**Who needs it and why**
- Emergency teams at industrial plants, who must close valves, throw switches and inspect damage where people can't go.
- They need a remotely driven, tracked mobile robot with two arms and human-like reach.

**What it must do**
- Work with fingertips up to 1.8 m above a level floor; reach 0.65 m from the shoulder.
- Hold 0.8 kg in each hand in any arm position.
- Get each hand round pipes and turn it any way.
- Carry 150 N of kit on top.
- Drive at 0.4 m/s, cross rubble and climb a 30° ramp.
- Turn on coated floors without scuffing them.
- Run for 1 hour at 1,100 W from 22.2 V packs, which the teams already charge.
- Stop every drive at one button, with radio and pictures still live. Restart only after a deliberate reset.

**What it must fit**
- Doorways 800 mm wide.
- 56 kg ready to run.
- The team's 14-inch laptop (350 x 268 x 22 mm, 2.4 kg), and a 10.4-inch service screen with a VESA 75 mount.
- Two depth cameras, an action camera, a laser scanner, two inertial units and a 5 GHz radio.
- Dry, dusty interiors. No washing down.

**Volume, cost and maker**
- Two robots a year.
- Parts and outside work: at most €65,000 a robot, with no moulds or dies made for this product alone.
- The maker is a small robotics workshop with machine tools, electronics benches and printers. Its regional suppliers cast, forge, mould, weld, machine, cut and bend sheet, cut gears, heat-treat, coat and make circuit boards.

# The design

**What the brief loads**

The hard cases are a body stretched out level with both hands loaded, a 30° ramp with kit on top, and a fall of the torso when power is cut. I estimate 64 kg for the robot, or 628 N, and 2.9 kg for each arm.

**Rubble and coated floors**

1. *Two ways of standing.* Tracks alone scrub when they turn. They would also put the fingertips at 1.90 m only with every joint in line, which leaves little bend for work at 1.8 m. So two driven wheels sit at the front, and a leg with a castor lifts the rear until the base slopes 29°. The waist then rises from 212 to 428 mm. Flat on its tracks, the robot keeps its wheels 10 mm off the floor.

2. *Track drive inside the loop.* A servo in line with its drum needs 131 + 120 = 251 mm in a module 166 mm wide, and would take the robot past the 800 mm door. The servo therefore lies inside the belt and drives the front drum through two idlers. It gives 44 x 45/60 x 0.97³ = 30 N m. At 720 mm of belt a turn that is 263 N a track, or 526 N together. The ramp asks (628 + 150) x sin 30° = 389 N.

3. *Turning on tracks.* Two road rollers stand 3 mm below the drums, so the belt turns about a short middle stretch. The belt is a bought T20 type, 120 mm wide.

4. *Lift leg.* Half the robot's weight at the longest possible lever, 483 mm, is 152 N m. With 150 N of kit this estimate rises to 188, and with 10 kg of brakes and packs besides to (628 + 150 + 98) / 2 x 0.483 = 212. A 15-tooth pinion would give only 171, and a larger wheel would hit the folded link, so the pinion has 12 teeth: 44 x 5 x 0.97 = 213 N m. That leaves 1 N m, so brakes and packs must be weighed before they are chosen, and the loaded lift needs a test. Once up, the castor stands at least 25 mm past centre and the leg rests on a stop bar, so the servo needn't hold it.

**A body that folds without tipping**

5. *Two waist joints.* One 954 mm column leaning 45° would put the shoulders 293 mm ahead of the wheels' axles. A 654 mm link and a 300 mm column let one lean forward while the other leans back.

6. *Lower waist.* Level and loaded, it needs about (13.1 x 0.654 + 3.6 x 0.33) x 9.81 + 60 = 156 N m. A large servo gives 44, so the lift's 12-tooth pinion and 60-tooth wheel serve here too and make 213 N m. Fifteen teeth would make 171, with only 15 to spare for the mass of brakes. The pinion has a bearing on each side of its teeth, because the mesh pushes 44 / 0.012 / cos 20° = 3,900 N, which the servo's horn shouldn't carry.

7. *Upper waist.* It needs an estimated 60 N m. A long servo alone fails at 44. A servo 18 mm shorter leaves room for a planetary stage: 25.3 x 3.4 x 0.97² = 81 N m in the same yoke length.

**Arms light enough for the waist**

8. *Seven axes and two fingers an arm.* Six axes place a hand; the seventh moves the elbow round a pipe. Shoulders use large servos of 44 N m. From the upper arm out, 165 g servos move the joints and 130 g ones the fingers, since a large one weighs 855 g.

9. *Payload.* A level forearm with 0.8 kg asks about 5.4 N m. I rate its servo at 5.3, half its stall torque. That allows minutes, not long holds.

10. *Grip.* A finger servo rated at 3 N m gives 3 / 0.116 = 26 N at the tip. Two fingers hold 7.8 N if friction is above 0.16; rubber strips provide it. The fingers are hollow, with 1.6 mm walls.

**Two robots a year, and €65,000**

11. *Bought servos, no moulds.* Thirty complete servos of four types replace gearboxes, encoders and drivers that we would have to develop. Shapes come from sheet, bar, plate and printed nylon. One 60-tooth gear form serves 14 times, on servos and as hub flanges.

12. *Materials by load.* Side plates are 2 mm S235 steel, because bearings and drives bolt straight to them. Decks, link and arms are aluminium to save mass. The meshing gears of tracks, wheels, lift and lower waist are 42CrMo4 with hardened teeth, except those on the track and wheel servos, which are hard-anodised 7075. In the upper waist, case-hardened 16MnCr5 gears run in a 42CrMo4 ring.

**Power that fails safely**

13. *Six separate packs.* Four of 10 Ah and two of 5 Ah hold 50 x 22.2 = 1,110 Wh. They aren't joined, so any can be unplugged alone. Each has a fuse in the plug on its own socket, so no supply lead is unfused. The arms' pack feeds 42.7 A through a 50 A fuse.

14. *Stop.* The button opens both ends of six relay coils. Controller, radio and screen stay on. The servos have no brakes; resistors slow the large ones, and the torso sinks at an estimated 16° a second at most onto buffers, or until the hands touch the floor. Someone could be caught, and on a ramp the robot can creep. Tracks, lift, waists and arms must have brakes that spring shut without power; they add mass, for which the lower waist has 213 - 156 = 57 N m to spare and the upper one 81 - 60 = 21. Yokes and forks fit today's servos closely, and a track servo has 11 mm behind it, so all of these must make room.

15. *Cables.* Seven sleeves climb beside the left leg of the link, tied to an ear on the side plate and twice to the leg, with a bow at the lower waist and loops at the joints above.

**Making**

- Side plates, decks, legs, brackets and arm plates: laser-cut, and bent where needed. Bend reliefs keep flanges apart.
- Bearing housings and servo beds: milled from plate. Seats that share a gear centre are bored in one set-up.
- Shafts and gears: turned, with outer teeth hobbed. Only the 12-tooth pinions' teeth are milled, with a 2 mm end mill, before hardening: their roots are 20.2 mm across, so a hob would run out into the 25 mm bearing seat beside them. Ring gear: milled and broached.
- Drums, rollers, spacers, fingers and laptop ribs: printed from nylon powder, with metal inserts where screws thread in.
- Circuit boards: etched and soldered by a supplier.
- Bought: servos, belts, wheels, castor, bearings, packs, sensors and converter.

**Assembly and service**

1. Fit bearings, gears, nuts and inserts on the bench.
2. Build both middle drives on the right inner plate, enter link and lift leg, then close the bay with the left plate.
3. Add track gear, slide on each belt, screw on the drums' outer flanges, then fit the outer plate.
4. Set the gear meshes and drill and pin the beds. Fit wheels and decks.
5. Add scanner and laptop, then torso, arms, head and cables. Zero the joints and try the stop.

Packs come out after their straps are opened, in each track the outer one first. A linch pin frees each wheel. Jack screws set belt tension over 8 mm.

**Check against the brief**

What I say must change, here and in point 14, is not yet in the model below. All of it holds up the release.

- Fingertips at 1.8 m: met, about 2.02 m in the raised stance.
- Reach 0.65 m: met, 0.74 m to the fingertip.
- 0.8 kg a hand: short holds to be tested; long holds missed, 5.4 against 5.3 N m. The arm's brakes must carry the long ones.
- Hand round pipes, turned any way: to be tested within the joints' ranges.
- 150 N on top: the lift's torque is met as drawn, 213 against 188 N m, but 10 kg of brakes and packs raise the need to 212; lift and decks to be tested. All of it at mid-span on one deck flange gives 150 x 323 / 4 / 133 = 91 MPa, against a yield of 193 for 5052-H32.
- 0.4 m/s: to be tested with nearly flat packs. The servos' speed at 24 V gives 0.47 on wheels and 0.53 on tracks; in proportion, 22.2 V gives 0.43 and 0.49. On wheels 0.4 takes 20.4 V: if the packs sag below that, the wheels' gear ratio must change.
- 30° ramp: the drive force exceeds the slope's pull, 526 against 389 N, or 438 with 10 kg of brakes and packs, but the belts' drag isn't in these sums and must be measured. Tipping with the kit on top has to be worked out; grip and rubble to be tested.
- No scuffing: to be tested on the wheels.
- 1 hour at 1,100 W: missed. The energy has 1% to spare, and separate packs won't empty evenly: the controller's gives 1.2 of its 5 Ah, which leaves 46.2 x 22.2 = 1,026 Wh. The others must grow to suit their loads, which in the tracks takes longer shelves and side-plate uprights moved out of the packs' way, and the run needs a test.
- Stop and reset, with radio and pictures live: planned in the wiring, where the depth cameras run from the laptop and its own battery; to be tested on the finished boards. A loaded forearm can still drop, as only gear friction holds it.
- 800 mm door: met, 733 mm over the axles with the arms kept inside that width. Room for the tracks' brakes may add 67 mm at most.
- 56 kg: missed, at an estimated 64 kg. Brakes and packs add more, and no cheap cut saves 8 kg: what mass can the buyer's teams handle?
- Laptop, screen, sensors and radio: met, all have mounts, with 350.8 mm for the 350 mm laptop and holes 75 mm apart for the screen. The laptop hides the floor ahead from the base camera, so head camera and scanner guide the driving.
- Dry, dusty interiors: to be tested. No joint is sealed; open gears get dry-film lubricant. Covers must keep fingers out of them; their shape beside the swinging legs, the wheels and the cables has to be worked out.
- Two a year at €65,000: not costed; parts and outside work must be priced before release. Bought servos and repeated gears serve it. No moulds or dies: met.
- Balance on three wheels depends on software that limits the poses. A fault could tip the robot onto someone, so a catch must stop the link from folding back while the leg is lowered, and the leg from lowering while the link is folded back; where it stops the link has to be worked out for the worst pose. I fold the link back only on the tracks.

design.py (build123d, millimetres) builds the pieces and their assembly, and ends with product, the parts list, where each made piece names the folder of its shop programs. Its other words: bodies: what moves as one, the first standing still; joins: how the copies of a body hold; joints: a tree, each at 0 in the pose drawn; stops: copies that meet at the end of a range; couples: gears, screws, belts and cables; rolls: how it runs on the floor; cables: drawn only; order: each copy with the way it comes from, and how far; show: about six seconds of the product at work; along: threaded on before the wire is fixed; carries: the load of its use; yearly: how many are made in a year; spec: the ratings, loads, sizes and flows of such a product; drives: what moves each axis; tools: tool points with their payload; tolerances: datums, sizes and fits that matter, by piece. Part 1 of 5:

FILE: design.py
"""Tracked telepresence robot with a folding torso and two nine-axis arms, standing in its raised wheel mode."""
import math
from collections import defaultdict
from contextlib import contextmanager

from build123d import *


# ---------------------------------------------------------------- pose, degrees
TILT = 29  # the base rises toward the rear
WAIST_BEND = 36  # the column stands back from the lower link
SHOULDER_PITCH = 2
SHOULDER_ROLL = {1: 0, -1: 3}  # inward; 1 is the robot's left (+x), -1 its right
ELBOW = {1: 0, -1: 1}  # inward
WRIST_PITCH = {1: 0, -1: -5}  # forward
FINGER_OPEN = {1: {1: 24, -1: 23}, -1: {1: 35, -1: 25}}  # by arm, then by the side that the finger stands on
LAPTOP_LEAN = 7

# ---------------------------------------------------------------- stock and holes
STEEL = 2  # chassis sheet, and the aluminium decks and shelves with it
PLATE = 3  # aluminium plates of torso and arms
THIN = 2  # aluminium brackets
CLEAR = {2.5: 2.9, 3: 3.4, 4: 4.5, 5: 5.5, 6: 6.6}
CORE = {2.5: 2.05, 3: 2.5, 4: 3.3, 5: 4.2, 6: 5, 8: 6.8}
PITCH = {2.5: 0.45, 3: 0.5, 4: 0.7, 5: 0.8, 6: 1, 8: 1.25}
RELIEF = 2 * STEEL + 1  # a flange ends this far short of the next one
PRESS_NUT_HOLE = 5.4  # for a self-clinching nut M4
LEAD_IN = 0.5
PLAY = 0.3  # at each printed face that mustn't bear
FORK_PLAY = 0.1  # at each cheek of a bent fork
COAT = 0.15  # at each end of a pan, for its own powder coat and the side plate's
PIN_D, PIN_L, PIN_WALL = 4.5, 14, 1  # slotted spring pin ISO 8752; its hole is drilled through both pieces together
DOWEL_D, DOWEL_L, DOWEL_HOLE = 4, 12, 3.98  # pressed into a hole from an undersize reamer
DIAMOND_D, DIAMOND_LAND, DIAMOND_ANGLE = 3.97, 1.2, 60  # a diamond pin's head: over its lands, their width, between its flanks
DOWEL_POSITION = 0.04  # the zone for the holes of dowel and diamond pin
COUNTERBORE = 7.5  # for a cap screw M4
JOURNAL = 15  # bore of the 6902, 6802, 6002 and 6202 bearings
TIGHT, SLIP, END_FLOAT = 0.01, 0.02, 0.2  # the ring that turns is pressed; the one that stands slides, and has room endwise
SLIP_JOURNAL, PRESS_JOURNAL = 14.97, JOURNAL + TIGHT
BEARINGS = {6902: (28, JOURNAL, 7), 6802: (24, JOURNAL, 5), 6002: (32, JOURNAL, 9), 6202: (35, JOURNAL, 11), 6805: (37, 25, 7), 6800: (19, 10, 5)}  # outside, bore, width
SHOULDERS = {6902: 24, 6002: 28, 6202: 30, 6805: 33, 6800: 16}  # the bore behind each seat
BEARING_W, IDLER_BEARING_W = BEARINGS[6902][2], BEARINGS[6002][2]
CHEEK_BEARING_D = BEARINGS[6802][0]
CHEEK_SEAT = CHEEK_BEARING_D - TIGHT  # N7
SHOULDER_BORE = SHOULDERS[6902]
HEX, HEX_BORE, HEX_PRINTED = 17, 17.1, 17.4  # across flats
HEX_TIGHT = 0.02  # the hexagons of both waists and the lift are milled to suit their broached hubs, and pressed, so that nothing knocks when the load turns round
HEX_PRESS = HEX_BORE + HEX_TIGHT

# ---------------------------------------------------------------- servos
L_SIDE, L_LENGTH, SHORT_LENGTH = 54, 126, 108  # the short case lacks the front 18 of the long one
L_HORN_D, L_HORN, L_HORN_SUNK = 48, 5, 7
L_PILOT_D, L_PILOT = 17, 3
L_CIRCLE = 40  # six M4 in the horn, four in the back
L_ROW = 16  # case holes, each side of the middle
L_STATIONS = (15, 47, 79, 111)  # case holes, behind the front face
L_SOCKET = 95
L_SEAMS = (31, 120)  # behind the front face: reducer, motor and rear cover
L_NOSE = 22  # two threads and two dowel holes in the corners of the front face
SEAM = 0.5
M_WIDTH, M_DEPTH, M_NOSE, M_TAIL = 33.5, 44, 13.75, 44.75
M_SPAN = 49  # over horn and idler
M_HORN_D, M_CIRCLE, M_HORN_SUNK = 26, 22, 17
M_GRID = 10  # case holes lie on a 20 mm grid
M_SOCKET, M_LID = 32, 7
S_WIDTH, S_DEPTH, S_NOSE, S_TAIL = 40, 41, 14, 47
S_HOLES = [(x, y) for x in (-15, 15) for y in (-22, -41)]

# ---------------------------------------------------------------- gears
MODULE, GEAR_TEETH, PINION_TEETH, GEAR_W = 1.25, 60, 45, 10
BIG_MODULE, BIG_TEETH, BIG_PINION_TEETH, BIG_W, BIG_SHIFT = 2, 60, 12, 16, 0.3  # waist and lift; the shift keeps 12 teeth from being undercut
BACKLASH = 0.1
PINION_MESH = MODULE * (GEAR_TEETH + PINION_TEETH) / 2
GEAR_MESH = MODULE * GEAR_TEETH
BIG_MESH = BIG_MODULE * (BIG_TEETH + BIG_PINION_TEETH) / 2
HUB_TURN = 15  # a hub gear's plain holes lie this far one way, its tapped holes the other way
GEAR_WINDOW_D, GEAR_WINDOW_CIRCLE = 9, 58
IDLER_WINDOWS, IDLER_WINDOW_D, PINION_WINDOWS, PINION_WINDOW_D = (52, 10), 13, (36, 6), 11  # circle and number, then size; they lighten the steel gears
BIG_WINDOWS, BIG_WINDOW_D, BIG_WINDOW_CIRCLE = 8, 24, 78
BIG_DISH_D, BIG_DISH = 104, BIG_W - GEAR_W  # its web is as thick as the hub gear at the shaft's other end
PINION_FLANGE, FLANGE_DISC, FLANGE_BOSS_D = 11.5, 5, 30
PINION_START, PINION_FACE, PINION_NECK, PINION_NECK_D = 20, 18, 1, 26  # the teeth, from the horn, and the step between them and the bearing
KNEE_MODULE, SUN_TEETH, PLANET_TEETH, PLANETS, KNEE_SHIFT, KNEE_BACKLASH = 1, 20, 14, 4, 0.2, 0.05  # inside the upper waist
RING_TEETH = SUN_TEETH + 2 * PLANET_TEETH
KNEE_RATIO, PLANET_CIRCLE = 1 + RING_TEETH / SUN_TEETH, KNEE_MODULE * (SUN_TEETH + PLANET_TEETH)
KNEE_W, KNEE_PLAY, RING_SIDE, RING_BORE, RING_RELIEF = 11, 0.5, 58, 46.6, 52
SUN_FLANGE, SUN_HEX, SUN_NECK_D, CARRIER_T = 6, 10.1, 12, 8
PLANET_PIN, PLANET_PIN_HOLE, PLANET_BORE = (6, 18), 5.97, 6.03

# ---------------------------------------------------------------- base: x across, s along it from the wheel axle, h up from that axle
WHEEL_D, TYRE_W, RIM_D, HALF_TRACK = 204, 46, 154, 323
TREAD_BLOCKS, TREAD_SLANT, RIM_RIBS = 30, 30, 24
BAY = 100  # half the middle bay
SIDE_IN, SIDE_OUT = BAY + STEEL, 268  # a track module's inside faces
MODULE_W, MODULE_X = SIDE_OUT - SIDE_IN, (SIDE_OUT + SIDE_IN) / 2
PAN_W, PAN_IN, PAN_OUT = MODULE_W - 2 * COAT, SIDE_IN + COAT + STEEL, SIDE_OUT - COAT - STEEL  # a deck or shelf, and the insides of its flanges
DECK_H, DECK_FRONT, DECK_REAR = 155, 140, 880
FLANGE, FLANGE_HOLE = 20, 12  # depth of the chassis flanges, and of their screws
UPRIGHTS, UPRIGHT_W, UPRIGHT_FOOT = (175, 520, 860), 40, 56
RAIL_TOP, RAIL_BOTTOM, PLATE_NOSE, PLATE_TAIL = 48, -42, -62, 910
TRACK_X, BELT_W = 179, 120
BELT_PITCH, DRUM_TEETH, TOOTH_H, BELT_BACK, CLEAT_H = 20, 36, 5, 3, 10  # T20 belt
DRUM_R, DRUM_RIM, DRUM_LIP, DRUM_HUB_D, DRUM_HUB = 113.2, 2.5, 3, 52, 54
BELT_PLAY = 1  # to each flange
DRUM_FLANGE_R, DRUM_SPIGOT, DRUM_SPIGOT_R, DRUM_SCREW_CIRCLE = DRUM_R + 4, 8, 95, 200  # the outer flange screws on after the belt
SPROCKET = (145, 17)
TRACK_SPAN = DRUM_TEETH * BELT_PITCH
REAR_DRUM = (SPROCKET[0] + TRACK_SPAN, SPROCKET[1])
BELLY = 3  # the rollers stand this far below the drums, so that the tracks turn about them
ROLLERS, ROLLER_R, ROLLER_W = [(s, -20 - BELLY) for s in (480, 640)], 71, 80
ROLLER_RIM, ROLLER_RIB, ROLLER_LIP = 2.5, 2, 10  # ribs over the whole width and a lip at each edge carry the rim over a stone
TRAIN_ANGLE, WHEEL_SERVO_ANGLE = 3, 111
TRACK_GEAR_X, WHEEL_GEAR_X = 244, 276
BLOCK_L, BLOCK_W, BLOCK_T, BLOCK_HOLES = 58, 36, 12, 22
TAKE_UP = 8  # the rear blocks slide in slots
TENSIONER_GAP, TENSIONER_HOLES, JACK_LENGTH = 6, 11, 25
SHAFT_END, PIVOT_D, PIVOT_ENDS = 9, 20, {1: 11, -1: 7.5}  # a pivot shaft's right journal is short, to keep its steel from the magnet
TRACK_HEX, BAY_HEX = MODULE_W - 2 * BLOCK_T, 2 * (BAY - BLOCK_T)
TRAY_W, TRAY_HOLES = 76, 24
BED_W, BED_T, BED_HOLES, BED_TAP = 84, 10, 35, 12  # the plate under a track servo
BED_SERVO_X, BED_WINDOWS, BED_WINDOW_W, WINDOW_R = (160, 224), [(116, 152), (168, 216)], 60, 10
BED_SLOT_X, BED_SLOT = TRACK_GEAR_X + GEAR_W / 2, (47, 16)  # the gear dips through it
WHEEL_BED_W, WHEEL_BED_T, WHEEL_BED_TAP, WHEEL_BED_PIN = 62, 18, 9, 8  # the frame under a wheel servo
WHEEL_BED_SEAT, WHEEL_BED_LIP = L_SIDE + 0.05, 5  # the case lies between two lips
WHEEL_BED_SERVO_X, WHEEL_BED_WINDOWS, WHEEL_BED_WINDOW_W = (160, 256), [(116, 152), (168, 246)], 50
STUB_PRESS = 15.04  # in the idler carrier
BRIDGE_W, BRIDGE_T, BRIDGE_TAP, BRIDGE_WINDOW_D = 46, 10, 8, 24  # from a waist or lift servo to its gear plate
GEAR_PLATE_W, GEAR_PLATE_HEAD, GEAR_PLATE_SCREWS, GEAR_PLATE_PINS = 58, 24, [(x, y) for x in (20, 56) for y in (-21, 21)], [(-15, -21), (86, 21)]  # from the pivot
ENCODER, ENCODER_EAR, MAGNET, MAGNET_POCKET, MAGNET_WINDOW = (30, 10), 3, (6, 2.5), 6.2, 22  # on the right end of each pivot shaft
HOLDER, HOLDER_SPIGOT, HOLDER_BORE = (10, 5.5), (5.95, 6), (6, 7)  # aluminium: the magnet stands 3 off the shaft's end and 1 off the encoder
CABLE_WINDOWS, TRIM = [(200, -22, 315, 118), (330, 44, 445, 112)], (5, 46, 8)
PACK_L, PACK_W, PACK_H = 170, 70, 56  # 10 Ah
SMALL_PACK_L, SMALL_PACK_W, SMALL_PACK_H = 145, 50, 45  # 5 Ah
PACK_S, PACK_SHELF_H, PACK_SHELF_L, PACK_SCREWS, PACK_STRAPS = 660, 57, 176, 45, 60
PACK_FLANGE_L, PACK_LIP = 110, 16  # a lip at each end of the shelf keeps the packs from the drum and the belt
GUARD_H, GUARD_W, GUARD_RAMP, GUARD_SLOPE = 120, 156, 16, 45  # between the packs and the belt's upper run
STRAP_W, STRAP_T, STRAP_SLOT, PACK_PAD, PACK_SOCKET = 20, 1.5, (4, 23), 2, 6
FUSE_PLUG, FUSE_CAP = (19, 12, 28), (17, 9, 13)  # in each pack's socket
BALANCE_PLUG, BALANCE_AT = (18, 6, 9), 64  # on each small pack, from its middle
PAIR_W = 2 * PACK_W + PACK_PAD  # two large packs with foam between them
WAIST_AT, LIFT_AT = (492, 100), (780, -5)
WAIST_SERVO_ANGLE, LIFT_SERVO_ANGLE = 270, 170
WAIST_RANGE, LIFT_STOWED, LIFT_FLAT = [-90, 45], 155, 125  # the stowed leg clears a 40 degree ramp; it lies flat when the link is folded over it
TOP_MEMBER, BELLY_MEMBER = (218, DECK_H), (570, -20)
SCANNER_AT, SCANNER_NOTCH = (45, 50), (68, 36)  # it hangs under the nose and looks out between the wheels
AXLE_D, SLEEVE_D, STUB_D = 20, 19, 19
STOP_D, STOP_DOWN = 16, 82
WAIST_STOP_LEVERS, BUFFER_D, BUFFER_L = (238, 85), 24, 30  # rear and front stop bar, and their rubber sleeves

# ---------------------------------------------------------------- lower link, lift leg and torso
LINK_LENGTH, LEG_LENGTH, LEG_W, LEG_T, LEG_LIP, LEG_LIP_FROM = 654, 470, 66, 4, 20, 72
POST, POST_NECK = 50, 6
BUNDLE, TIE_W, TIE_T, TIE_HOLE, TIE_HEAD = (34, 16), 3.6, 1.2, 15, (5, 6.5, 6.5)  # seven sleeves in two rows; the holes for a tie lie to each side of its middle
LEG_TIES, BUNDLE_AT, TIE_EAR = (230, 390), (445, 174), (20, 23)  # on the left leg, and on an ear of the inner plate
LEAD_TIE_AT, LEAD_ROW = (UPRIGHTS[1], 100), 10  # inside each middle upright, round one row of leads
YOKE_IN, YOKE_W, YOKE_T, YOKE_REACH, CHEEK_T = 136, 54, 10, 58, 5
YOKE_ROW, YOKE_PINS = (-10, 0, 10), (-19, 19)  # screws in each end of a yoke base, and the spring pins that carry its torque
KNEE_BUFFER, KNEE_BUFFERS, KNEE_SWING = (12, 10, 6), (21, 22), 110  # the column comes to rest on these
YOKE_TAP, POST_TAP, BAR_BLOCK_TAP, NECK_TAP = 10, 8, 8.5, 7  # depths of thread
POST_LENGTH = LINK_LENGTH - LEG_LENGTH - YOKE_REACH
IDLER_FLANGE_D, IDLER_FLANGE = 52, 4
CASTOR_D = 75  # wheel diameter
CASTOR_W = 25  # tread width
CASTOR_H = 100  # total height, floor to plate top
CASTOR_PL = 77  # plate length
CASTOR_PW = 67  # plate width
CASTOR_PT = 2.5  # plate thickness
CASTOR_HX = 61.5  # bolt holes apart, along the plate's length
CASTOR_HY = 51.5  # bolt holes apart, along its width
CASTOR_HOLE = 8.2  # bolt hole
CASTOR_OFF = 30  # axle behind the swivel axis
CASTOR_HUB = 32  # hub length, between the fork's legs
CASTOR_AXLE = 8  # axle bolt
CASTOR_T = 2.5  # fork sheet thickness
CASTOR_RACE = 50  # diameter of the swivel bearing
CASTOR_RH = 9  # height of the swivel bearing
FOOT_W, FOOT_AHEAD = 124, 55  # the castor's wheel stands 25 past centre at least, however it trails
FOOT_WINDOWS, FOOT_WINDOW_D = [(0, FOOT_AHEAD), (-48, FOOT_AHEAD), (48, FOOT_AHEAD), (-34, -4), (0, -4), (34, -4)], 25
LIFT_LENGTH = WHEEL_D / 2 + LIFT_AT[0] * math.sin(math.radians(TILT)) + LIFT_AT[1] * math.cos(math.radians(TILT)) - CASTOR_H
COLUMN = 300
BAR_HALF = 195
BAR_BLOCK_H, BAR_BLOCK_BORE, COLUMN_SCREWS = 94, 25, (-37, -57)
COLUMN_PACK, COLUMN_STRAPS = 150, 45

# ---------------------------------------------------------------- arms and head
SHOULDER_X = BAR_HALF + L_HORN + YOKE_REACH
UPPER_ARM, UPPER_ARM_W = 272, 44  # roll axis to the twist horn
PAD_T, PAD_W = (L_SIDE - M_WIDTH) / 2, 32
FRAME_W, HINGE_REACH, HINGE_T = 30, 32, 2.5
HINGE_WINDOW, HINGE_WINDOW_AT, SIDE_WINDOW_D = (16, 7), 14, 8
SIDE_REACH = M_TAIL + 6  # a side frame's base to the axis of the servo that stands in it
FOREARM, FOREARM_W = 169, 32  # roll horn to the wrist axis
FINGER_X, FINGER_Z, FINGER_T = M_WIDTH / 2 + 5 + S_WIDTH / 2, 64, 44
FINGER_BACK = [(-15, 0), (15, 0), (21, 12), (19, 24), (6, 50), (-12, 84), (-20, 80)]
FINGER_HOLLOW, FINGER_KNUCKLE = (-17, 46), (-25, 17)
GRIP_T, GRIP_W, GRIP_FROM, GRIP_TO = 2, 40, 22, 79  # a rubber strip, let into the hollow up to the tip
FINGER_HOLES = [(2, 18, 16), (0, 36, 12), (-11, 27, 7), (-6, 52, 8)]
FINGER_WALL, FINGER_BOSS = 1.6, (7.5, 8.5)  # it is hollow, with a rib down its middle, and the powder leaves by its holes
PALM_FROM, PALM_TO = 10, 48
CAMERA_L, CAMERA_D, CAMERA_H, CAMERA_FOOT, CAMERA_OFFSET = 165, 40, 34, 14, 28
ACTION_PLUG = (41, 4, 44)  # the end of the action camera's video plug
CRADLE_T, CRADLE_DROP, CRADLE_REACH = 5, 21, 32

# ---------------------------------------------------------------- what the decks carry, at (x, s)
BOARD_W, BOARD_L, BOARD_T, BOARD_HOLES, BOARD_AT, PILLAR = 128, 172, 2, (116, 160), (176, 518), 30
BOARD_CORNER, VOLTS, L_AMPS, SHORT_AMPS = 4, 22.2, 9.3, 5.5  # each servo's current at its rated torque, to which its driver limits it
BRANCH_AMPS = {"track": 2 * L_AMPS, "waist": 2 * L_AMPS, "left arm": 2 * L_AMPS, "right arm": 2 * L_AMPS + SHORT_AMPS, "logic": 0.2}
PLUG_ROW, PLUG_PITCH, PLUG_PINS, PLUG_W, PLUG_L, PLUG_H = -34, 15, 7.2, 8.2, 15.6, 22  # XT60, set at one even pitch
INLET_H, OUTLET_H = 15.5, 8  # the board's half is male where a pack comes in and female at an outlet, so that no pack's lead fits an outlet
PLUG_PLACES, FRONT_PLUG = [((n - 3.5) * PLUG_PITCH, PLUG_ROW) for n in range(8)], (30, -66)
PLUGS = {"Battery": {**dict(zip(("track", "track pack", "waist", "waist pack", "logic"), PLUG_PLACES)), "logic pack": FRONT_PLUG},
         "Power": {**dict(zip(("converter", "converter pack", "track", "track pack", "left arm"), PLUG_PLACES)), "right arm": PLUG_PLACES[6], "arm pack": FRONT_PLUG}}
HEADERS = {"link": (-42, -72), "sense": (-15, -72), "bus": (-15, -72), "upper bus": (-15, -63), "stop": (35, 72), "radio": (-42, 79), "screen": (-28, 79)}
HEADER_H = 7
CONVERTER, CONVERTER_AT = (124, 150, 30), (174, 322)
TERMINALS, TERMINALS_AT, HUB, HUB_AT = (28, 26, 14), (46, 56), (100, 28, 12), (-8, -34)  # on the converter
CONTROLLER, CONTROLLER_AT = (104, 84, 30), (-213, 232)
RADIO, RADIO_AT = (130, 72, 22), (197, 764)
STOP_BOX, STOP_BOX_AT, STOP_HEAD_X = (156, 70, 55), (-187, 838), -45
DECK_PACK_AT, IMU_AT = (-184, 375), (249, 414)
CAMERA_TILT_AT = (-132, 262)
RAILS_S, RAIL_X, RAIL = (225, 600), 258, (14, 78, 12)
GROMMETS_S, GROMMET_X, GROMMET_HOLE, GROMMET_BORE = (462, 540), 246, 25, 19  # an XT60 plug, 17 across its corners, passes beside a lead that is already in
SCREEN, SCREEN_VESA = (236, 200, 22), 75  # its depth
STAND_AT, STAND_TURN, STAND_LEAN, STAND_ROLL = (226, 686), 23, 27, -7
STAND_W, STAND_FOOT, STAND_RISE = 102, 30, 145
LAPTOP, LAPTOP_LID, LAPTOP_AJAR, LAPTOP_AT = (350, 14, 268), 8, 2.5, (-83, 165)
RIB_X, RIB_T, RIB_EARS, RIB_TOE, RIB_LUG = 68, 12, 12, 26, 6
CLIP_W, CLIP_T, CLIP_LIP = 28, 7, 3
STAY_AT, STAY_W, STAY_PLAY = 150, 20, 0.4  # the strip behind the laptop


# ================================================================ small helpers
def polar(radius, angle, about=(0, 0)):
    return about[0] + radius * math.cos(math.radians(angle)), about[1] + radius * math.sin(math.radians(angle))


def ring(diameter, count, start=0, about=(0, 0)):
    return [polar(diameter / 2, start + 360 * n / count, about) for n in range(count)]


def swung(points, angle, about):
    """Points of a piece that stands at about, turned by angle."""
    return [polar(y, angle + 90, polar(x, angle, about)) for x, y in points]


def grid(dx, dy, about=(0, 0)):
    """Points at dx and dy to each side of a middle."""
    return [(about[0] + x, about[1] + y) for x in sorted({-dx, dx}) for y in sorted({-dy, dy})]


def facing(origin, z, x=None):
    return Plane(origin, x_dir=x or ((0, 1, 0) if z[0] else (1, 0, 0)), z_dir=z)


def drill(points, diameter, plane=Plane.XY, depth=None):
    with Locations(plane), Locations(*points):
        Hole(diameter / 2, depth)


def tap(points, size, plane, depth):
    """Blind threads, drilled three pitches deeper."""
    drill(points, size, plane, depth)
    drill(points, CORE[size], plane, depth + 3 * PITCH[size])


def channel(width, depth, thickness):
    """Section of a bent channel: the web's outside on the origin, flanges toward +y, inner radius one thickness."""
    with BuildSketch() as section:
        RectangleRounded(width, 2 * depth, 2 * thickness, align=(Align.CENTER, Align.MIN))
        with Locations((0, thickness)):
            RectangleRounded(width - 2 * thickness, 2 * depth, thickness, align=(Align.CENTER, Align.MIN), mode=Mode.SUBTRACT)
        Rectangle(width, depth, align=(Align.CENTER, Align.MIN), mode=Mode.INTERSECT)
    return section.sketch


def rounded(width, length, radius, about=(0, 0)):
    with BuildSketch() as outline, Locations(about):
        RectangleRounded(width, length, radius)
    return outline.sketch


def turned(profile):
    """Half section through (radius, z), ready to revolve."""
    return Plane.XZ * Face(Wire.make_polygon(profile))


def seat(size, at, top, spare=END_FLOAT):
    """A bearing's seat that opens at z = top, with its lead-in, and the bore behind its shoulder."""
    r, floor, behind = (BEARINGS[size][0] + SLIP) / 2, top - BEARINGS[size][2] - spare, SHOULDERS[size] / 2
    section = turned([(0, 0), (behind, 0), (behind, floor), (r, floor), (r, top - LEAD_IN), (r + LEAD_IN, top), (0, top)])
    revolve(Pos(*at) * section, Axis((*at, 0), (0, 0, 1)), mode=Mode.SUBTRACT)


def hexagon(across_flats):
    return Face(Wire.make_polygon(ring(across_flats / math.cos(math.pi / 6), 6)))


def involute(module, teeth, shift=0, backlash=BACKLASH, bore=None):
    """Outline of a 20 degree spur gear with a tooth on +x; with a bore, of the opening in a ring gear."""
    pitch = module * teeth / 2
    base, tip, root = pitch * math.cos(math.radians(20)), pitch + module * (1 + shift), pitch - module * (1.25 - shift)
    thick = module * (math.pi / 2 + 2 * shift * math.tan(math.radians(20))) - backlash
    if bore:
        tip, root, thick = tip + module / 4, bore / 2, thick + 2 * backlash

    def half(radius):
        roll = math.acos(min(base / radius, 1))
        return math.degrees(thick / 2 / pitch + math.tan(math.radians(20)) - math.radians(20) - math.tan(roll) + roll)

    edges, radii = [], (root, (root + tip) / 2, tip)
    for n in range(teeth):
        middle = 360 * n / teeth
        rise = [polar(r, middle - half(r)) for r in radii]
        fall = [polar(r, middle + half(r)) for r in radii[::-1]]
        edges += [Edge.make_three_point_arc(*rise), Edge.make_line(rise[-1], fall[0]), Edge.make_three_point_arc(*fall)]
        edges.append(Edge.make_line(fall[-1], polar(root, middle + 360 / teeth - half(root))))
    return Face(Wire(edges))


def meshing(angle, teeth, mate_teeth, line):
    """The angle at which a gear stands whose mate, at angle, sees it along line."""
    return line + 180 + 180 / mate_teeth - (angle - line) * teeth / mate_teeth


IDLERS = [polar(PINION_MESH + n * GEAR_MESH, TRAIN_ANGLE, SPROCKET) for n in (0, 1)]
TRACK_SERVO = polar(PINION_MESH + 2 * GEAR_MESH, TRAIN_ANGLE, SPROCKET)
WHEEL_SERVO = polar(PINION_MESH, WHEEL_SERVO_ANGLE)
WAIST_SERVO, LIFT_SERVO = polar(BIG_MESH, WAIST_SERVO_ANGLE, WAIST_AT), polar(BIG_MESH, LIFT_SERVO_ANGLE, LIFT_AT)
TRACK_BED, WHEEL_BED = [(s, h - L_SIDE / 2) for s, h in (TRACK_SERVO, WHEEL_SERVO)]
BED_SCREWS = grid(BED_HOLES, 0, (TRACK_BED[0], TRACK_BED[1] - BED_T / 2))
BED_PIN = (TRACK_BED[0], TRACK_BED[1] - BED_T / 2)
WHEEL_BED_PINS = grid(WHEEL_BED_PIN, 0, (WHEEL_BED[0], WHEEL_BED[1] - FLANGE_HOLE))
BED_FEET, WHEEL_BED_FEET = [[p for x in row for p in grid(0, L_ROW, (x - MODULE_X, 0))] for row in (BED_SERVO_X, WHEEL_BED_SERVO_X)]
EAR_HOLES = grid(0, TIE_HOLE, BUNDLE_AT)
STOP_AT = polar(LEG_W / 2 + STOP_D / 2, 180 - TILT, polar(STOP_DOWN, 270 - TILT, LIFT_AT))
WAIST_STOPS = [swung([(lever, k * (LEG_W + BUFFER_D) / 2)], 90 + angle, WAIST_AT)[0] for lever, k, angle in zip(WAIST_STOP_LEVERS, (-1, 1), WAIST_RANGE)]
SCANNER_TRAY = (SCANNER_AT[0], SCANNER_AT[1] + M_WIDTH / 2)
NOSE_SCREWS, NOSE_DOWELS = [(k * L_NOSE, k * L_NOSE) for k in (-1, 1)], [(k * L_NOSE, -k * L_NOSE) for k in (-1, 1)]
TENSIONER = (REAR_DRUM[0] - BLOCK_L / 2 - TENSIONER_GAP - BLOCK_T / 2, REAR_DRUM[1])
OUTER_DECK_SCREWS = [p for s in UPRIGHTS for p in grid(11, 0, (s, DECK_H - FLANGE_HOLE))]
INNER_DECK_SCREWS = [(s, DECK_H - FLANGE_HOLE) for s in (430, 600, 840)]
RIB_SCREWS = [(k * RIB_X + x, 0) for k in (-1, 1) for x in (-RIB_EARS, RIB_EARS)]
LUG_SCREWS = grid(RIB_X, 0, (0, -FLANGE_HOLE))
GUARD_SCREWS = grid(PACK_SCREWS, 0, (PACK_S, GUARD_H - FLANGE_HOLE))
IMU_SCREWS = grid(M_GRID, M_GRID, IMU_AT)[::3]
STAND_SCREWS = grid(26, 0, (-14, -STAND_FOOT + 10))


def tray_screws(tray):
    """The scanner's tray lies on its back."""
    return grid(TRAY_HOLES, 0, (tray[0], tray[1] + (FLANGE_HOLE if tray == SCANNER_TRAY else -FLANGE_HOLE)))


def pack_shelf_screws(inner):
    """The shelf's inner flange stands up, its outer one hangs down to the rail."""
    return grid(PACK_SCREWS, 0, (PACK_S, PACK_SHELF_H + 10 if inner else RAIL_TOP - 7))


def box_screws(size, about=(0, 0)):
    return grid(size[0] / 2 - 12, size[1] / 2 - 12, about)


def gear_plate_holes(points):
    """In the inner plate, for waist and lift. A gear plate faces the middle of the bay, which turns its y over."""
    return [swung([(x, -y) for x, y in points], line, at) for at, line in ((WAIST_AT, WAIST_SERVO_ANGLE), (LIFT_AT, LIFT_SERVO_ANGLE))]


# ================================================================ chassis
def track_holes():
    """What both side plates of a track module have in common."""
    drill([*ring(2 * BLOCK_HOLES, 2, TRAIN_ANGLE, SPROCKET), *[p for at in ROLLERS for p in grid(BLOCK_HOLES, 0, at)]], CLEAR[5])
    drill(BED_SCREWS, CLEAR[5])
    drill([*tray_screws(WHEEL_BED), *grid(0, TENSIONER_HOLES, TENSIONER)], CLEAR[4])


def make_outer_plate():
    nose_top = WHEEL_BED[1] - 1
    with BuildPart() as plate:
        with BuildSketch() as outline:
            Polygon((PLATE_NOSE, -8), (-30, -20), (80, -20), (125, RAIL_BOTTOM), (PLATE_TAIL - 40, RAIL_BOTTOM), (PLATE_TAIL, -8), (PLATE_TAIL, RAIL_TOP),
                    (110, RAIL_TOP), (80, nose_top), (PLATE_NOSE, nose_top), align=None)
            for s in UPRIGHTS:
                Polygon(*grid(UPRIGHT_FOOT / 2, 0, (s, RAIL_TOP)), *grid(UPRIGHT_W / 2, 0, (s, DECK_H - STEEL))[::-1], align=None)
            fillet(outline.vertices(), 5)
            with Locations((TRACK_SERVO[0] - 18, TRACK_SERVO[1] + 36)):  # the servo's gear is reached here
                Circle(44, mode=Mode.SUBTRACT)
            with Locations(*grid(BLOCK_HOLES, 0, REAR_DRUM)):
                SlotCenterToCenter(TAKE_UP, CLEAR[5], mode=Mode.SUBTRACT)
        extrude(amount=STEEL)
        track_holes()
        drill([*pack_shelf_screws(False), *OUTER_DECK_SCREWS, *grid(TIE_HOLE, 0, LEAD_TIE_AT)], CLEAR[4])
        drill(IDLERS, CLEAR[6])
        drill([BED_PIN, *WHEEL_BED_PINS], PIN_D)
        drill([(0, 0)], JOURNAL)  # reamed: it sets the wheel's axle, as the bed's pins set its servo
    return plate.part


def make_inner_plate():
    nose_top, top, keel, ear = WHEEL_BED[1] - 1, DECK_H - STEEL, STOP_AT[1] - 14, SCANNER_TRAY[1] + FLANGE
    windows = [(22, -6, 100, 56), (130, 50, 185, 108), *CABLE_WINDOWS, (408, -22, 442, 28), (535, 0, 660, 48), (535, 64, 596, 128), (724, 80, 870, 128)]
    with BuildPart() as plate:
        with BuildSketch() as outline:
            Polygon((PLATE_NOSE, -8), (-30, -20), (80, -20), (125, RAIL_BOTTOM), (650, RAIL_BOTTOM), (685, keel), (725, keel), (760, RAIL_BOTTOM), (PLATE_TAIL - 40, RAIL_BOTTOM),
                    (PLATE_TAIL, -8), (PLATE_TAIL, RAIL_TOP), (DECK_REAR, top), (DECK_FRONT + 10, top), (110, ear), (8, ear), (8, nose_top), (PLATE_NOSE, nose_top), align=None)
            with Locations(BUNDLE_AT):
                Rectangle(TIE_EAR[0], 2 * TIE_EAR[1])
            fillet(outline.vertices(), 5)
            for s0, h0, s1, h1 in windows:
                with Locations(((s0 + s1) / 2, (h0 + h1) / 2)):
                    RectangleRounded(s1 - s0, h1 - h0, 10, mode=Mode.SUBTRACT)
            with Locations(*grid(BLOCK_HOLES, 0, REAR_DRUM)):
                SlotCenterToCenter(TAKE_UP, CLEAR[5], mode=Mode.SUBTRACT)
        extrude(amount=STEEL)
        track_holes()
        for pivot_at, servo_at, line in ((WAIST_AT, WAIST_SERVO, WAIST_SERVO_ANGLE), (LIFT_AT, LIFT_SERVO, LIFT_SERVO_ANGLE)):
            drill(grid(BLOCK_HOLES, 0, pivot_at), CLEAR[5])
            drill([pivot_at], MAGNET_WINDOW)
            drill(ring(L_CIRCLE, 4, line + 45, servo_at), CLEAR[4])
        drill(sum(gear_plate_holes(GEAR_PLATE_SCREWS), []), CLEAR[5])
        drill(sum(gear_plate_holes(GEAR_PLATE_PINS), []), PIN_D)
        drill([*pack_shelf_screws(True), *GUARD_SCREWS, *tray_screws(TOP_MEMBER), *INNER_DECK_SCREWS, *EAR_HOLES], CLEAR[4])
        drill([*tray_screws(BELLY_MEMBER), *tray_screws(SCANNER_TRAY)], PRESS_NUT_HOLE)
        drill([(0, 0), STOP_AT, *WAIST_STOPS], CLEAR[6])
    return plate.part


def tray():
    """A pan across the middle bay, with four flanges down and open corners, its top on z = 0."""
    length = 2 * (BAY - COAT)
    extrude(facing((0, 0, 0), (0, 1, 0)) * channel(length, FLANGE, STEEL), TRAY_W / 2 - RELIEF, both=True)
    extrude(facing((0, 0, 0), (-1, 0, 0)) * channel(TRAY_W, FLANGE, STEEL), length / 2 - RELIEF, both=True)
    drill(grid(TRAY_HOLES, 0, (0, -FLANGE_HOLE)), CLEAR[4], Plane.YZ)


def bed_windows(spans, width):
    """Length, width and middle of each."""
    return [(end - start, width, ((start + end) / 2 - MODULE_X, 0)) for start, end in spans]


def make_wheel_bed():
    """It takes the mesh's 1250 N from the servo's foremost screws straight into the outer plate, by two spring pins."""
    ends = WHEEL_BED_T - FLANGE_HOLE
    with BuildPart() as bed:
        Box(MODULE_W, WHEEL_BED_W, WHEEL_BED_T + WHEEL_BED_LIP, align=(Align.CENTER, Align.CENTER, Align.MIN))
        with Locations((0, 0, WHEEL_BED_T)):
            Box(MODULE_W, WHEEL_BED_SEAT, WHEEL_BED_LIP, align=(Align.CENTER, Align.CENTER, Align.MIN), mode=Mode.SUBTRACT)
        for length, width, middle in bed_windows(WHEEL_BED_WINDOWS, WHEEL_BED_WINDOW_W):
            extrude(rounded(length, width, WINDOW_R, middle), WHEEL_BED_T, mode=Mode.SUBTRACT)
        drill(WHEEL_BED_FEET, CLEAR[4])
        for k in (-1, 1):
            tap(grid(TRAY_HOLES, 0, (0, ends)), 4, Plane.YZ.offset(k * MODULE_W / 2), WHEEL_BED_TAP)
        drill(grid(WHEEL_BED_PIN, 0, (0, ends)), PIN_D, Plane.YZ.offset(MODULE_W / 2), PIN_L)
    return bed.part


def make_servo_bed():
    with BuildPart() as bed:
        Box(MODULE_W, BED_W, BED_T, align=(Align.CENTER, Align.CENTER, Align.MIN))
        with BuildSketch(), Locations((BED_SLOT_X - MODULE_X, 0)):
            SlotCenterToCenter(*BED_SLOT, rotation=90)
        extrude(amount=BED_T, mode=Mode.SUBTRACT)
        for length, width, middle in bed_windows(BED_WINDOWS, BED_WINDOW_W):
            extrude(rounded(length, width, WINDOW_R, middle), BED_T, mode=Mode.SUBTRACT)
        drill(BED_FEET, CLEAR[4])
        for k in (-1, 1):
            tap(grid(BED_HOLES, 0, (0, BED_T / 2)), 5, Plane.YZ.offset(k * MODULE_W / 2), BED_TAP)
        drill([(0, BED_T / 2)], PIN_D, Plane.YZ.offset(MODULE_W / 2), PIN_L)
    return bed.part


IDLER_SEATS = [(PINION_MESH + n * GEAR_MESH, 0) for n in (0, 1)]


def make_idler_carrier():
    """It holds the front drum's outer bearing and both idler stubs at their centres."""
    start, end = -BLOCK_L / 2, IDLER_SEATS[-1][0] + JOURNAL
    with BuildPart() as carrier:
        extrude(rounded(end - start, BLOCK_W, 4, ((start + end) / 2, 0)), BLOCK_T)
        seat(6902, (0, 0), BLOCK_T)
        drill(grid(BLOCK_HOLES, 0), 5)
        with Locations(Plane.XY.offset(BLOCK_T)), Locations(*IDLER_SEATS):
            CounterSinkHole(JOURNAL / 2, JOURNAL / 2 + LEAD_IN, counter_sink_angle=90)
    return carrier.part


BRIDGE_END = 2 * BAY - L_LENGTH - LEAD_IN
BRIDGE_SERVO_SCREWS = [p for back in L_STATIONS for p in grid(0, L_ROW, (-back, 0))]
BRIDGE_BLOCK_SCREWS = grid(0, L_ROW, (2 * BAY - L_LENGTH - BLOCK_T / 2, 0))
BRIDGE_PIN = (BRIDGE_BLOCK_SCREWS[0][0], 0)
BRIDGE_START = -L_STATIONS[-1] - 7
BRIDGE_WINDOWS = [(-(front + back) / 2, 0) for front, back in zip(L_STATIONS, L_STATIONS[1:])]


def make_servo_bridge():
    """Along x from the servo's front face. With the case it spans the bay, so that the pinion's force doesn't bend a side plate."""
    with BuildPart() as bridge:
        with Locations((BRIDGE_START, 0)):
            Box(BRIDGE_END - BRIDGE_START, BRIDGE_W, BRIDGE_T, align=(Align.MIN, Align.CENTER, Align.MIN))
        drill(BRIDGE_SERVO_SCREWS + BRIDGE_BLOCK_SCREWS, CLEAR[4])
        drill([BRIDGE_PIN], PIN_D)
        drill(BRIDGE_WINDOWS, BRIDGE_WINDOW_D)
    return bridge.part


def make_cross_member():
    with BuildPart() as member:
        tray()
        drill(RIB_SCREWS, PRESS_NUT_HOLE)
        drill(grid(M_GRID, M_GRID), CLEAR[2.5])
    return member.part


def make_nose_member():
    with BuildPart() as member:
        tray()
        extrude(rounded(SCANNER_NOTCH[0], 2 * SCANNER_NOTCH[1], 4, (0, TRAY_W / 2)), -FLANGE, mode=Mode.SUBTRACT)  # the scanner swings through it
        drill(RIB_SCREWS, PRESS_NUT_HOLE)
        drill(LUG_SCREWS, PRESS_NUT_HOLE, Plane.XZ.offset(TRAY_W / 2), 2 * STEEL)
    return member.part


def make_battery_shelf():
    half = PAN_W / 2
    up, down = [screws[0][1] - PACK_SHELF_H for screws in (pack_shelf_screws(True), pack_shelf_screws(False))]
    with BuildPart() as shelf:
        with BuildSketch(Plane.XZ):
            with Locations((0, -STEEL)):
                add(channel(PAN_W, up + 8 + STEEL, STEEL))
            Rectangle(half, 4 * FLANGE, align=(Align.MIN, Align.CENTER), mode=Mode.SUBTRACT)
            add(channel(PAN_W, 8 - down, STEEL).rotate(Axis.Z, 180) & Face.make_rect(half, 4 * FLANGE).translate((half / 2, 0)))
        extrude(amount=PACK_FLANGE_L / 2, both=True)
        extrude(Plane.YZ * Pos(0, -STEEL) * channel(PACK_SHELF_L, PACK_LIP + STEEL, STEEL), half - RELIEF, both=True)
        drill([*grid(PACK_SCREWS, 0, (0, up)), *grid(PACK_SCREWS, 0, (0, down))], PRESS_NUT_HOLE, Plane.YZ)
        with BuildSketch():
            with Locations(*grid((PAIR_W + STRAP_T) / 2, PACK_STRAPS)):
                RectangleRounded(*STRAP_SLOT, 1)
            with Locations(*grid(PACK_W / 2, 0)):
                RectangleRounded(40, 76, 10)
        extrude(amount=-STEEL, mode=Mode.SUBTRACT)
    return shelf.part


def make_pack_guard():
    """A slack belt slides over it, and its ramps throw stones off; x runs out from the inner plate, its top is on z = 0"""
    miter = STEEL * math.tan(math.radians(GUARD_SLOPE / 2))
    tip = polar(GUARD_RAMP, -GUARD_SLOPE, (PACK_SHELF_L / 2, 0))
    rear = [(PACK_SHELF_L / 2, 0), tip, polar(STEEL, -90 - GUARD_SLOPE, tip), (PACK_SHELF_L / 2 - miter, -STEEL)]
    with BuildPart() as guard:
        with BuildSketch(Plane.YZ.offset(RELIEF)) as section:
            Polygon(*rear[::-1], *[(-y, z) for y, z in rear], align=None)
            for y, z, radius in ((*rear[0], 2 * STEEL), (*rear[-1], STEEL)):
                fillet([section.vertices().sort_by_distance((k * y, z, 0))[0] for k in (-1, 1)], radius)
        extrude(amount=GUARD_W - RELIEF)
        flange = channel(GUARD_W, FLANGE, STEEL) & Face.make_rect(GUARD_W, 4 * FLANGE).translate((-GUARD_W / 2, 0))
        extrude(facing((GUARD_W / 2, 0, 0), (0, 1, 0)) * flange, PACK_FLANGE_L / 2, both=True)
        drill(grid(PACK_SCREWS, 0, (0, -FLANGE_HOLE)), PRESS_NUT_HOLE, Plane.YZ)
    return guard.part


def deck(side):
    """A shallow channel over one track, in the base's x and s, its top on z = 0."""
    middle = (DECK_FRONT + DECK_REAR) / 2
    extrude(facing((side * MODULE_X, middle, 0), (0, 1, 0)) * channel(PAN_W, FLANGE, STEEL), DECK_REAR - middle, both=True)
    for x, points in ((SIDE_IN, INNER_DECK_SCREWS + tray_screws(TOP_MEMBER)), (SIDE_OUT, OUTER_DECK_SCREWS)):
        drill([(s, h - DECK_H) for s, h in points], PRESS_NUT_HOLE, Plane.YZ.offset(side * x), 2 * STEEL)
    drill([(side * (MODULE_X + 24 * n - 60), s) for n in range(6) for s in (DECK_FRONT + 14, DECK_FRONT + 36)], CLEAR[4])  # spare holes
    drill(grid(BOARD_HOLES[0] / 2, BOARD_HOLES[1] / 2, (side * BOARD_AT[0], BOARD_AT[1])), CLEAR[3])
    drill([p for s in RAILS_S if side > 0 or s > BOARD_AT[1] for p in grid(0, RAIL[1] / 2 - 10, (side * RAIL_X, s))], CLEAR[3])
    drill([(side * GROMMET_X, s) for s in GROMMETS_S], GROMMET_HOLE)
    extrude(rounded(84, 130, 12, (side * BOARD_AT[0], BOARD_AT[1])), -STEEL, mode=Mode.SUBTRACT)


def make_left_deck():
    with BuildPart() as part:
        deck(1)
        drill([*box_screws(CONVERTER, CONVERTER_AT), *box_screws(RADIO, RADIO_AT)], CLEAR[3])
        drill(IMU_SCREWS, CLEAR[2.5])
        drill(STAND_SCREWS, CLEAR[4], Plane(Location(STAND_AT, STAND_TURN)))
        with BuildSketch(), Locations(CONVERTER_AT):
            RectangleRounded(76, 104, 12)
        extrude(amount=-STEEL, mode=Mode.SUBTRACT)
    return part.part


def make_right_deck():
    with BuildPart() as part:
        deck(-1)
        drill([*box_screws(CONTROLLER, CONTROLLER_AT), *box_screws(STOP_BOX, STOP_BOX_AT)], CLEAR[3])
        drill(grid(M_GRID, M_GRID, CAMERA_TILT_AT), CLEAR[2.5])
        with BuildSketch():
            with Locations(*grid(COLUMN_STRAPS, SMALL_PACK_W / 2 + STRAP_T / 2, DECK_PACK_AT)):
                RectangleRounded(*STRAP_SLOT, 1, rotation=90)
            with Locations((-MODULE_X, 720)):
                RectangleRounded(110, 120, 12)
        extrude(amount=-STEEL, mode=Mode.SUBTRACT)
    return part.part


def make_bearing_block():
    with BuildPart() as block:
        extrude(rounded(BLOCK_L, BLOCK_W, 4), BLOCK_T)
        seat(6902, (0, 0), BLOCK_T)
        drill(grid(BLOCK_HOLES, 0), 5)
    return block.part


GEAR_PLATE_END = facing((BIG_MESH + L_SIDE / 2, 0, BLOCK_T / 2), (1, 0, 0))  # level with the servo's side


def make_gear_plate():
    """The pivot's bearing at the origin and the pinion's on +x, so that their centres don't depend on any screw"""
    end = GEAR_PLATE_END.origin.X
    with BuildPart() as plate:
        extrude(rounded(GEAR_PLATE_HEAD + end, GEAR_PLATE_W, 4, ((end - GEAR_PLATE_HEAD) / 2, 0)), BLOCK_T)
        seat(6202, (0, 0), BLOCK_T, spare=0)
        seat(6902, (BIG_MESH, 0), BLOCK_T)
        drill(GEAR_PLATE_SCREWS, 5)
        drill(GEAR_PLATE_PINS, PIN_D)
        tap(grid(L_ROW, 0), 4, GEAR_PLATE_END, BRIDGE_TAP)
        drill([(0, 0)], PIN_D, GEAR_PLATE_END, PIN_L / 2 + 1)
    return plate.part


NOSE_H = L_HORN + PINION_START - PINION_NECK
NOSE_ROOM, NOSE_ROOM_D, NOSE_GRIP = 15, L_HORN_D + 1, 18  # round horn and flange; under a screw's head


def nose_holes(top):
    """A piece on a servo's front face stands on a dowel and a diamond pin, and is held by two sunk cap screws."""
    drill(NOSE_DOWELS, DOWEL_HOLE)
    with Locations(Plane.XY.offset(top)), Locations(*NOSE_SCREWS):
        CounterBoreHole(CLEAR[4] / 2, COUNTERBORE / 2, top - NOSE_GRIP)

def make_pinion_block():
    """It carries the pinion's inner bearing on the servo's case, so that the horn passes torque only"""
    with BuildPart() as block:
        extrude(rounded(L_SIDE, L_SIDE, 3), NOSE_H)
        seat(6805, (0, 0), NOSE_H)
        drill([(0, 0)], NOSE_ROOM_D, depth=NOSE_ROOM)
        nose_holes(NOSE_H)
    return block.part


def make_tensioner():
    with BuildPart() as block:
        Box(BLOCK_T, BLOCK_W, BLOCK_T, align=(Align.CENTER, Align.CENTER, Align.MIN))
        drill(grid(0, TENSIONER_HOLES), 4)
        drill([(0, BLOCK_T / 2)], 5, Plane.YZ)
    return block.part


# ================================================================ shafts and gears
def make_track_shaft():
    r, end = PRESS_JOURNAL / 2, TRACK_HEX / 2 + SHAFT_END
    half = [(HEX, (TRACK_HEX - HEX) / 2), (HEX / 2, TRACK_HEX / 2), (0, TRACK_HEX / 2)]  # its corners are chamfered as a lead-in
    with BuildPart() as shaft:
        extrude(hexagon(HEX), TRACK_HEX / 2, both=True)
        revolve(turned([*half, *[(x, -z) for x, z in half[::-1]]]), mode=Mode.INTERSECT)
        revolve(turned([(0, -end), (r - LEAD_IN, -end), (r, LEAD_IN - end), (r, end - LEAD_IN), (r - LEAD_IN, end), (0, end)]))
    return shaft.part


HEX_LEAD = (PIVOT_D - HEX) / 2  # the chamfer on a pressed hexagon's corners


def flats(across_flats, start, length):
    """Mills a hexagon on a round shaft."""
    with BuildSketch(Plane.XY.offset(start)) as waste:
        Circle(across_flats)
        add(hexagon(across_flats), mode=Mode.SUBTRACT)
    extrude(waste.sketch, length, mode=Mode.SUBTRACT)


def make_pivot_shaft():
    """Gear and hub slide over its round ends, and are pressed on its hexagons up to their shoulders."""
    r, shoulder, hub = PRESS_JOURNAL / 2, BAY_HEX / 2, YOKE_IN / 2
    halves = {k: [(PIVOT_D / 2, k * (hub - HEX_LEAD)), (HEX / 2, k * hub), (HEX / 2, k * shoulder), (r, k * shoulder), (r, k * (shoulder + end - LEAD_IN)),
                  (r - LEAD_IN, k * (shoulder + end)), (0, k * (shoulder + end))] for k, end in PIVOT_ENDS.items()}
    with BuildPart() as shaft:
        revolve(turned([*halves[1], *halves[-1][::-1]]))
        for start in (-hub, hub - GEAR_W):
            flats(HEX_PRESS, start, GEAR_W)
        drill([(0, 0)], HOLDER_BORE[0], Plane.XY.offset(-shoulder - PIVOT_ENDS[-1]), HOLDER_BORE[1])
    return shaft.part


def make_magnet_holder():
    """Its shoulder, on z = 0, lies on the pivot shaft's end."""
    r, length = HOLDER_SPIGOT[0] / 2, HOLDER_SPIGOT[1]
    with BuildPart() as holder:
        revolve(turned([(0, -length), (r - LEAD_IN, -length), (r, LEAD_IN - length), (r, 0), (HOLDER[0] / 2, 0), (HOLDER[0] / 2, HOLDER[1]), (0, HOLDER[1])]))
        drill([(0, 0)], MAGNET_POCKET, Plane.XY.offset(HOLDER[1]), MAGNET[1])
    return holder.part


SHIM, LINCH_HOLE, LINCH_RING, LINCH_PLAY = (21, 15.1, 1), 4.5, 30, 0.5
AXLE_COLLAR, AXLE_SLEEVE = WHEEL_GEAR_X - SIDE_OUT - STEEL, 2 * (GEAR_W - BEARING_W) + DRUM_HUB
LINCH_Z = WHEEL_GEAR_X + 2 * GEAR_W + DRUM_HUB - SIDE_IN + AXLE_COLLAR + SHIM[2] + LINCH_PLAY + LINCH_HOLE / 2  # a collar keeps the pin 3.5 beyond the wheel's bolt heads
AXLE_END = LINCH_Z + 6.75
STUB_SHORT = 0.2  # at each end, so that its screws clamp the carrier and the inner ring
STUB_ROOT = BLOCK_T - STUB_SHORT
STUB_BODY = SIDE_OUT - STUB_SHORT - TRACK_GEAR_X - IDLER_BEARING_W
STUB_END = STUB_BODY + IDLER_BEARING_W - STUB_SHORT
END_THREAD = 12


def stepped_pin(diameter, start, body, end):
    r = SLIP_JOURNAL / 2
    revolve(turned([(0, start), (diameter / 2, start), (diameter / 2, body), (r, body), (r, end - LEAD_IN), (r - LEAD_IN, end), (0, end)]))


def make_wheel_axle():
    with BuildPart() as axle:
        stepped_pin(AXLE_D, 0, MODULE_W, AXLE_END)
        tap([(0, 0)], 6, Plane.XY, END_THREAD)
        drill([(0, LINCH_Z)], LINCH_HOLE, Plane.YZ)
    return axle.part


def make_idler_stub():
    with BuildPart() as stub:
        stepped_pin(STUB_D, STUB_ROOT, STUB_BODY, STUB_END)
        revolve(turned([(0, 0), (STUB_PRESS / 2 - LEAD_IN, 0), (STUB_PRESS / 2, LEAD_IN), (STUB_PRESS / 2, STUB_ROOT), (0, STUB_ROOT)]))
        drill([(0, 0)], 6)
    return stub.part


def make_stop_bar():
    with BuildPart() as bar:
        Cylinder(STOP_D / 2, 2 * BAY)
        for z in (-BAY, BAY):
            tap([(0, 0)], 6, Plane.XY.offset(z), END_THREAD)
    return bar.part


SLEEVE_BORE = 15.1


def tube(outside, bore, length):
    revolve(turned([(bore / 2, 0), (outside / 2, 0), (outside / 2, length), (bore / 2, length)]))


def make_axle_collar():
    with BuildPart() as collar:
        tube(SLEEVE_D, SLEEVE_BORE, AXLE_COLLAR)
    return collar.part


def make_axle_sleeve():
    with BuildPart() as sleeve:
        tube(SLEEVE_D, SLEEVE_BORE, AXLE_SLEEVE)
    return sleeve.part


def bearing_seat(size):
    """A gear's bore: the seat, N7, opens at z = 0."""
    r, width, behind = (BEARINGS[size][0] - TIGHT) / 2, BEARINGS[size][2], SHOULDERS[size] / 2
    revolve(turned([(0, 0), (r + LEAD_IN, 0), (r, LEAD_IN), (r, width), (behind, width), (behind, GEAR_W), (0, GEAR_W)]), mode=Mode.SUBTRACT)


def make_hub_gear():
    """Serves as the gear on a servo's horn, where its hard-anodised teeth run on hardened steel, and as the flange between a hexagon shaft and a drum or leg."""
    with BuildPart() as gear:
        extrude(involute(MODULE, GEAR_TEETH), GEAR_W)
        extrude(hexagon(HEX_BORE), GEAR_W, mode=Mode.SUBTRACT)
        drill(ring(L_CIRCLE, 6, HUB_TURN), CLEAR[4])
        drill(ring(L_CIRCLE, 6, -HUB_TURN), 4)
        drill(ring(GEAR_WINDOW_CIRCLE, 6), GEAR_WINDOW_D)
    return gear.part


def make_idler_gear():
    """Of hardened steel, since both flanks of its teeth take 1170 N; its bearing takes twice that, and is rated 2850 N at rest."""
    with BuildPart() as gear:
        extrude(involute(MODULE, GEAR_TEETH), GEAR_W)
        bearing_seat(6002)
        drill(ring(*IDLER_WINDOWS), IDLER_WINDOW_D)
    return gear.part


def make_wheel_flange_gear():
    """It carries a wheel's outer bearing; its teeth drive nothing."""
    with BuildPart() as gear:
        extrude(involute(MODULE, GEAR_TEETH), GEAR_W)
        bearing_seat(6902)
        drill(ring(L_CIRCLE, 6), CLEAR[4])
        drill(ring(GEAR_WINDOW_CIRCLE, 6, 30), GEAR_WINDOW_D)
    return gear.part


def make_wheel_pinion():
    with BuildPart() as gear:
        extrude(involute(MODULE, PINION_TEETH), GEAR_W)
        bearing_seat(6902)
        drill(ring(L_CIRCLE, 6), 4)
    return gear.part


SPACER_D = 23
PINION_BOSS = SIDE_OUT - BLOCK_T - TRACK_GEAR_X


def make_track_pinion():
    with BuildPart() as gear:
        extrude(involute(MODULE, PINION_TEETH), GEAR_W)
        Cylinder(SPACER_D / 2, PINION_BOSS, align=(Align.CENTER, Align.CENTER, Align.MIN))
        extrude(hexagon(HEX_BORE), PINION_BOSS, mode=Mode.SUBTRACT)
        drill(ring(*PINION_WINDOWS), PINION_WINDOW_D)
    return gear.part


def make_pivot_gear():
    with BuildPart() as gear:
        extrude(involute(BIG_MODULE, BIG_TEETH, -BIG_SHIFT), BIG_W)
        drill([(0, 0)], BIG_DISH_D, depth=BIG_DISH)
        extrude(hexagon(HEX_BORE), BIG_W, mode=Mode.SUBTRACT)
        drill(ring(L_CIRCLE, 6, -HUB_TURN), CLEAR[4])
        drill(ring(L_CIRCLE, 6, HUB_TURN), PIN_D)
        drill(ring(BIG_WINDOW_CIRCLE, BIG_WINDOWS, HUB_TURN), BIG_WINDOW_D)
    return gear.part


BAY_HORN = -BAY + L_LENGTH + L_HORN
PINION_JOURNAL = PINION_START - PINION_NECK - BEARINGS[6805][2]
PINION_SHOULDER = BAY - BLOCK_T - BAY_HORN
PILOT_BORE, PILOT_DEPTH = L_PILOT_D + 0.1, L_PILOT + 0.5


def make_pinion_flange():
    with BuildPart() as flange:
        Cylinder(L_HORN_D / 2, FLANGE_DISC, align=(Align.CENTER, Align.CENTER, Align.MIN))
        Cylinder(FLANGE_BOSS_D / 2, PINION_FLANGE, align=(Align.CENTER, Align.CENTER, Align.MIN))
        extrude(hexagon(HEX_BORE), PINION_FLANGE, mode=Mode.SUBTRACT)
        drill(ring(L_CIRCLE, 6), CLEAR[4])
    return flange.part


def make_pinion_shaft():
    """Measured from the servo's horn. It runs in a bearing on each side of its teeth.
    These are milled with a 2 mm end mill, as a hob would run out into the wider journal beside them.
    Its hexagon end is tight in the pinion flange, which is warmed to take it, so that no pressing force reaches the servo."""
    r, big, end = PRESS_JOURNAL / 2, (BEARINGS[6805][1] + TIGHT) / 2, PINION_SHOULDER + SHAFT_END
    with BuildPart() as shaft:
        revolve(turned([(0, PILOT_DEPTH), (HEX / 2, PILOT_DEPTH), (PIVOT_D / 2, PILOT_DEPTH + HEX_LEAD), (PIVOT_D / 2, PINION_JOURNAL),
                        (big - LEAD_IN, PINION_JOURNAL), (big, PINION_JOURNAL + LEAD_IN), (big, PINION_START - PINION_NECK),
                        (PINION_NECK_D / 2, PINION_START - PINION_NECK), (PINION_NECK_D / 2, PINION_START), (STUB_D / 2, PINION_START), (STUB_D / 2, PINION_SHOULDER),
                        (r, PINION_SHOULDER), (r, end - LEAD_IN), (r - LEAD_IN, end), (0, end)]))
        flats(HEX_PRESS, PILOT_DEPTH, PINION_JOURNAL - PILOT_DEPTH)
        extrude(Pos(Z=PINION_START) * involute(BIG_MODULE, BIG_PINION_TEETH, BIG_SHIFT), PINION_FACE)
    return shaft.part


# The upper waist's planetary stage fills the room that the short servo leaves in the yoke; it is packed with grease
KNEE_ROOM = L_LENGTH - SHORT_LENGTH
RING_H = L_HORN + KNEE_ROOM - KNEE_PLAY
SUN_JOURNAL, SUN_END = BEARINGS[6800][1] + TIGHT / 2, KNEE_ROOM + BEARINGS[6800][2] + 1  # k5


def ring_opening():
    return involute(KNEE_MODULE, RING_TEETH, KNEE_SHIFT, KNEE_BACKLASH, RING_BORE)


def make_ring_gear():
    with BuildPart() as gear:
        extrude(rounded(RING_SIDE, RING_SIDE, 6), RING_H)
        extrude(ring_opening(), RING_H, mode=Mode.SUBTRACT)
        drill([(0, 0)], RING_RELIEF, depth=RING_H - KNEE_W)
        nose_holes(RING_H)
    return gear.part
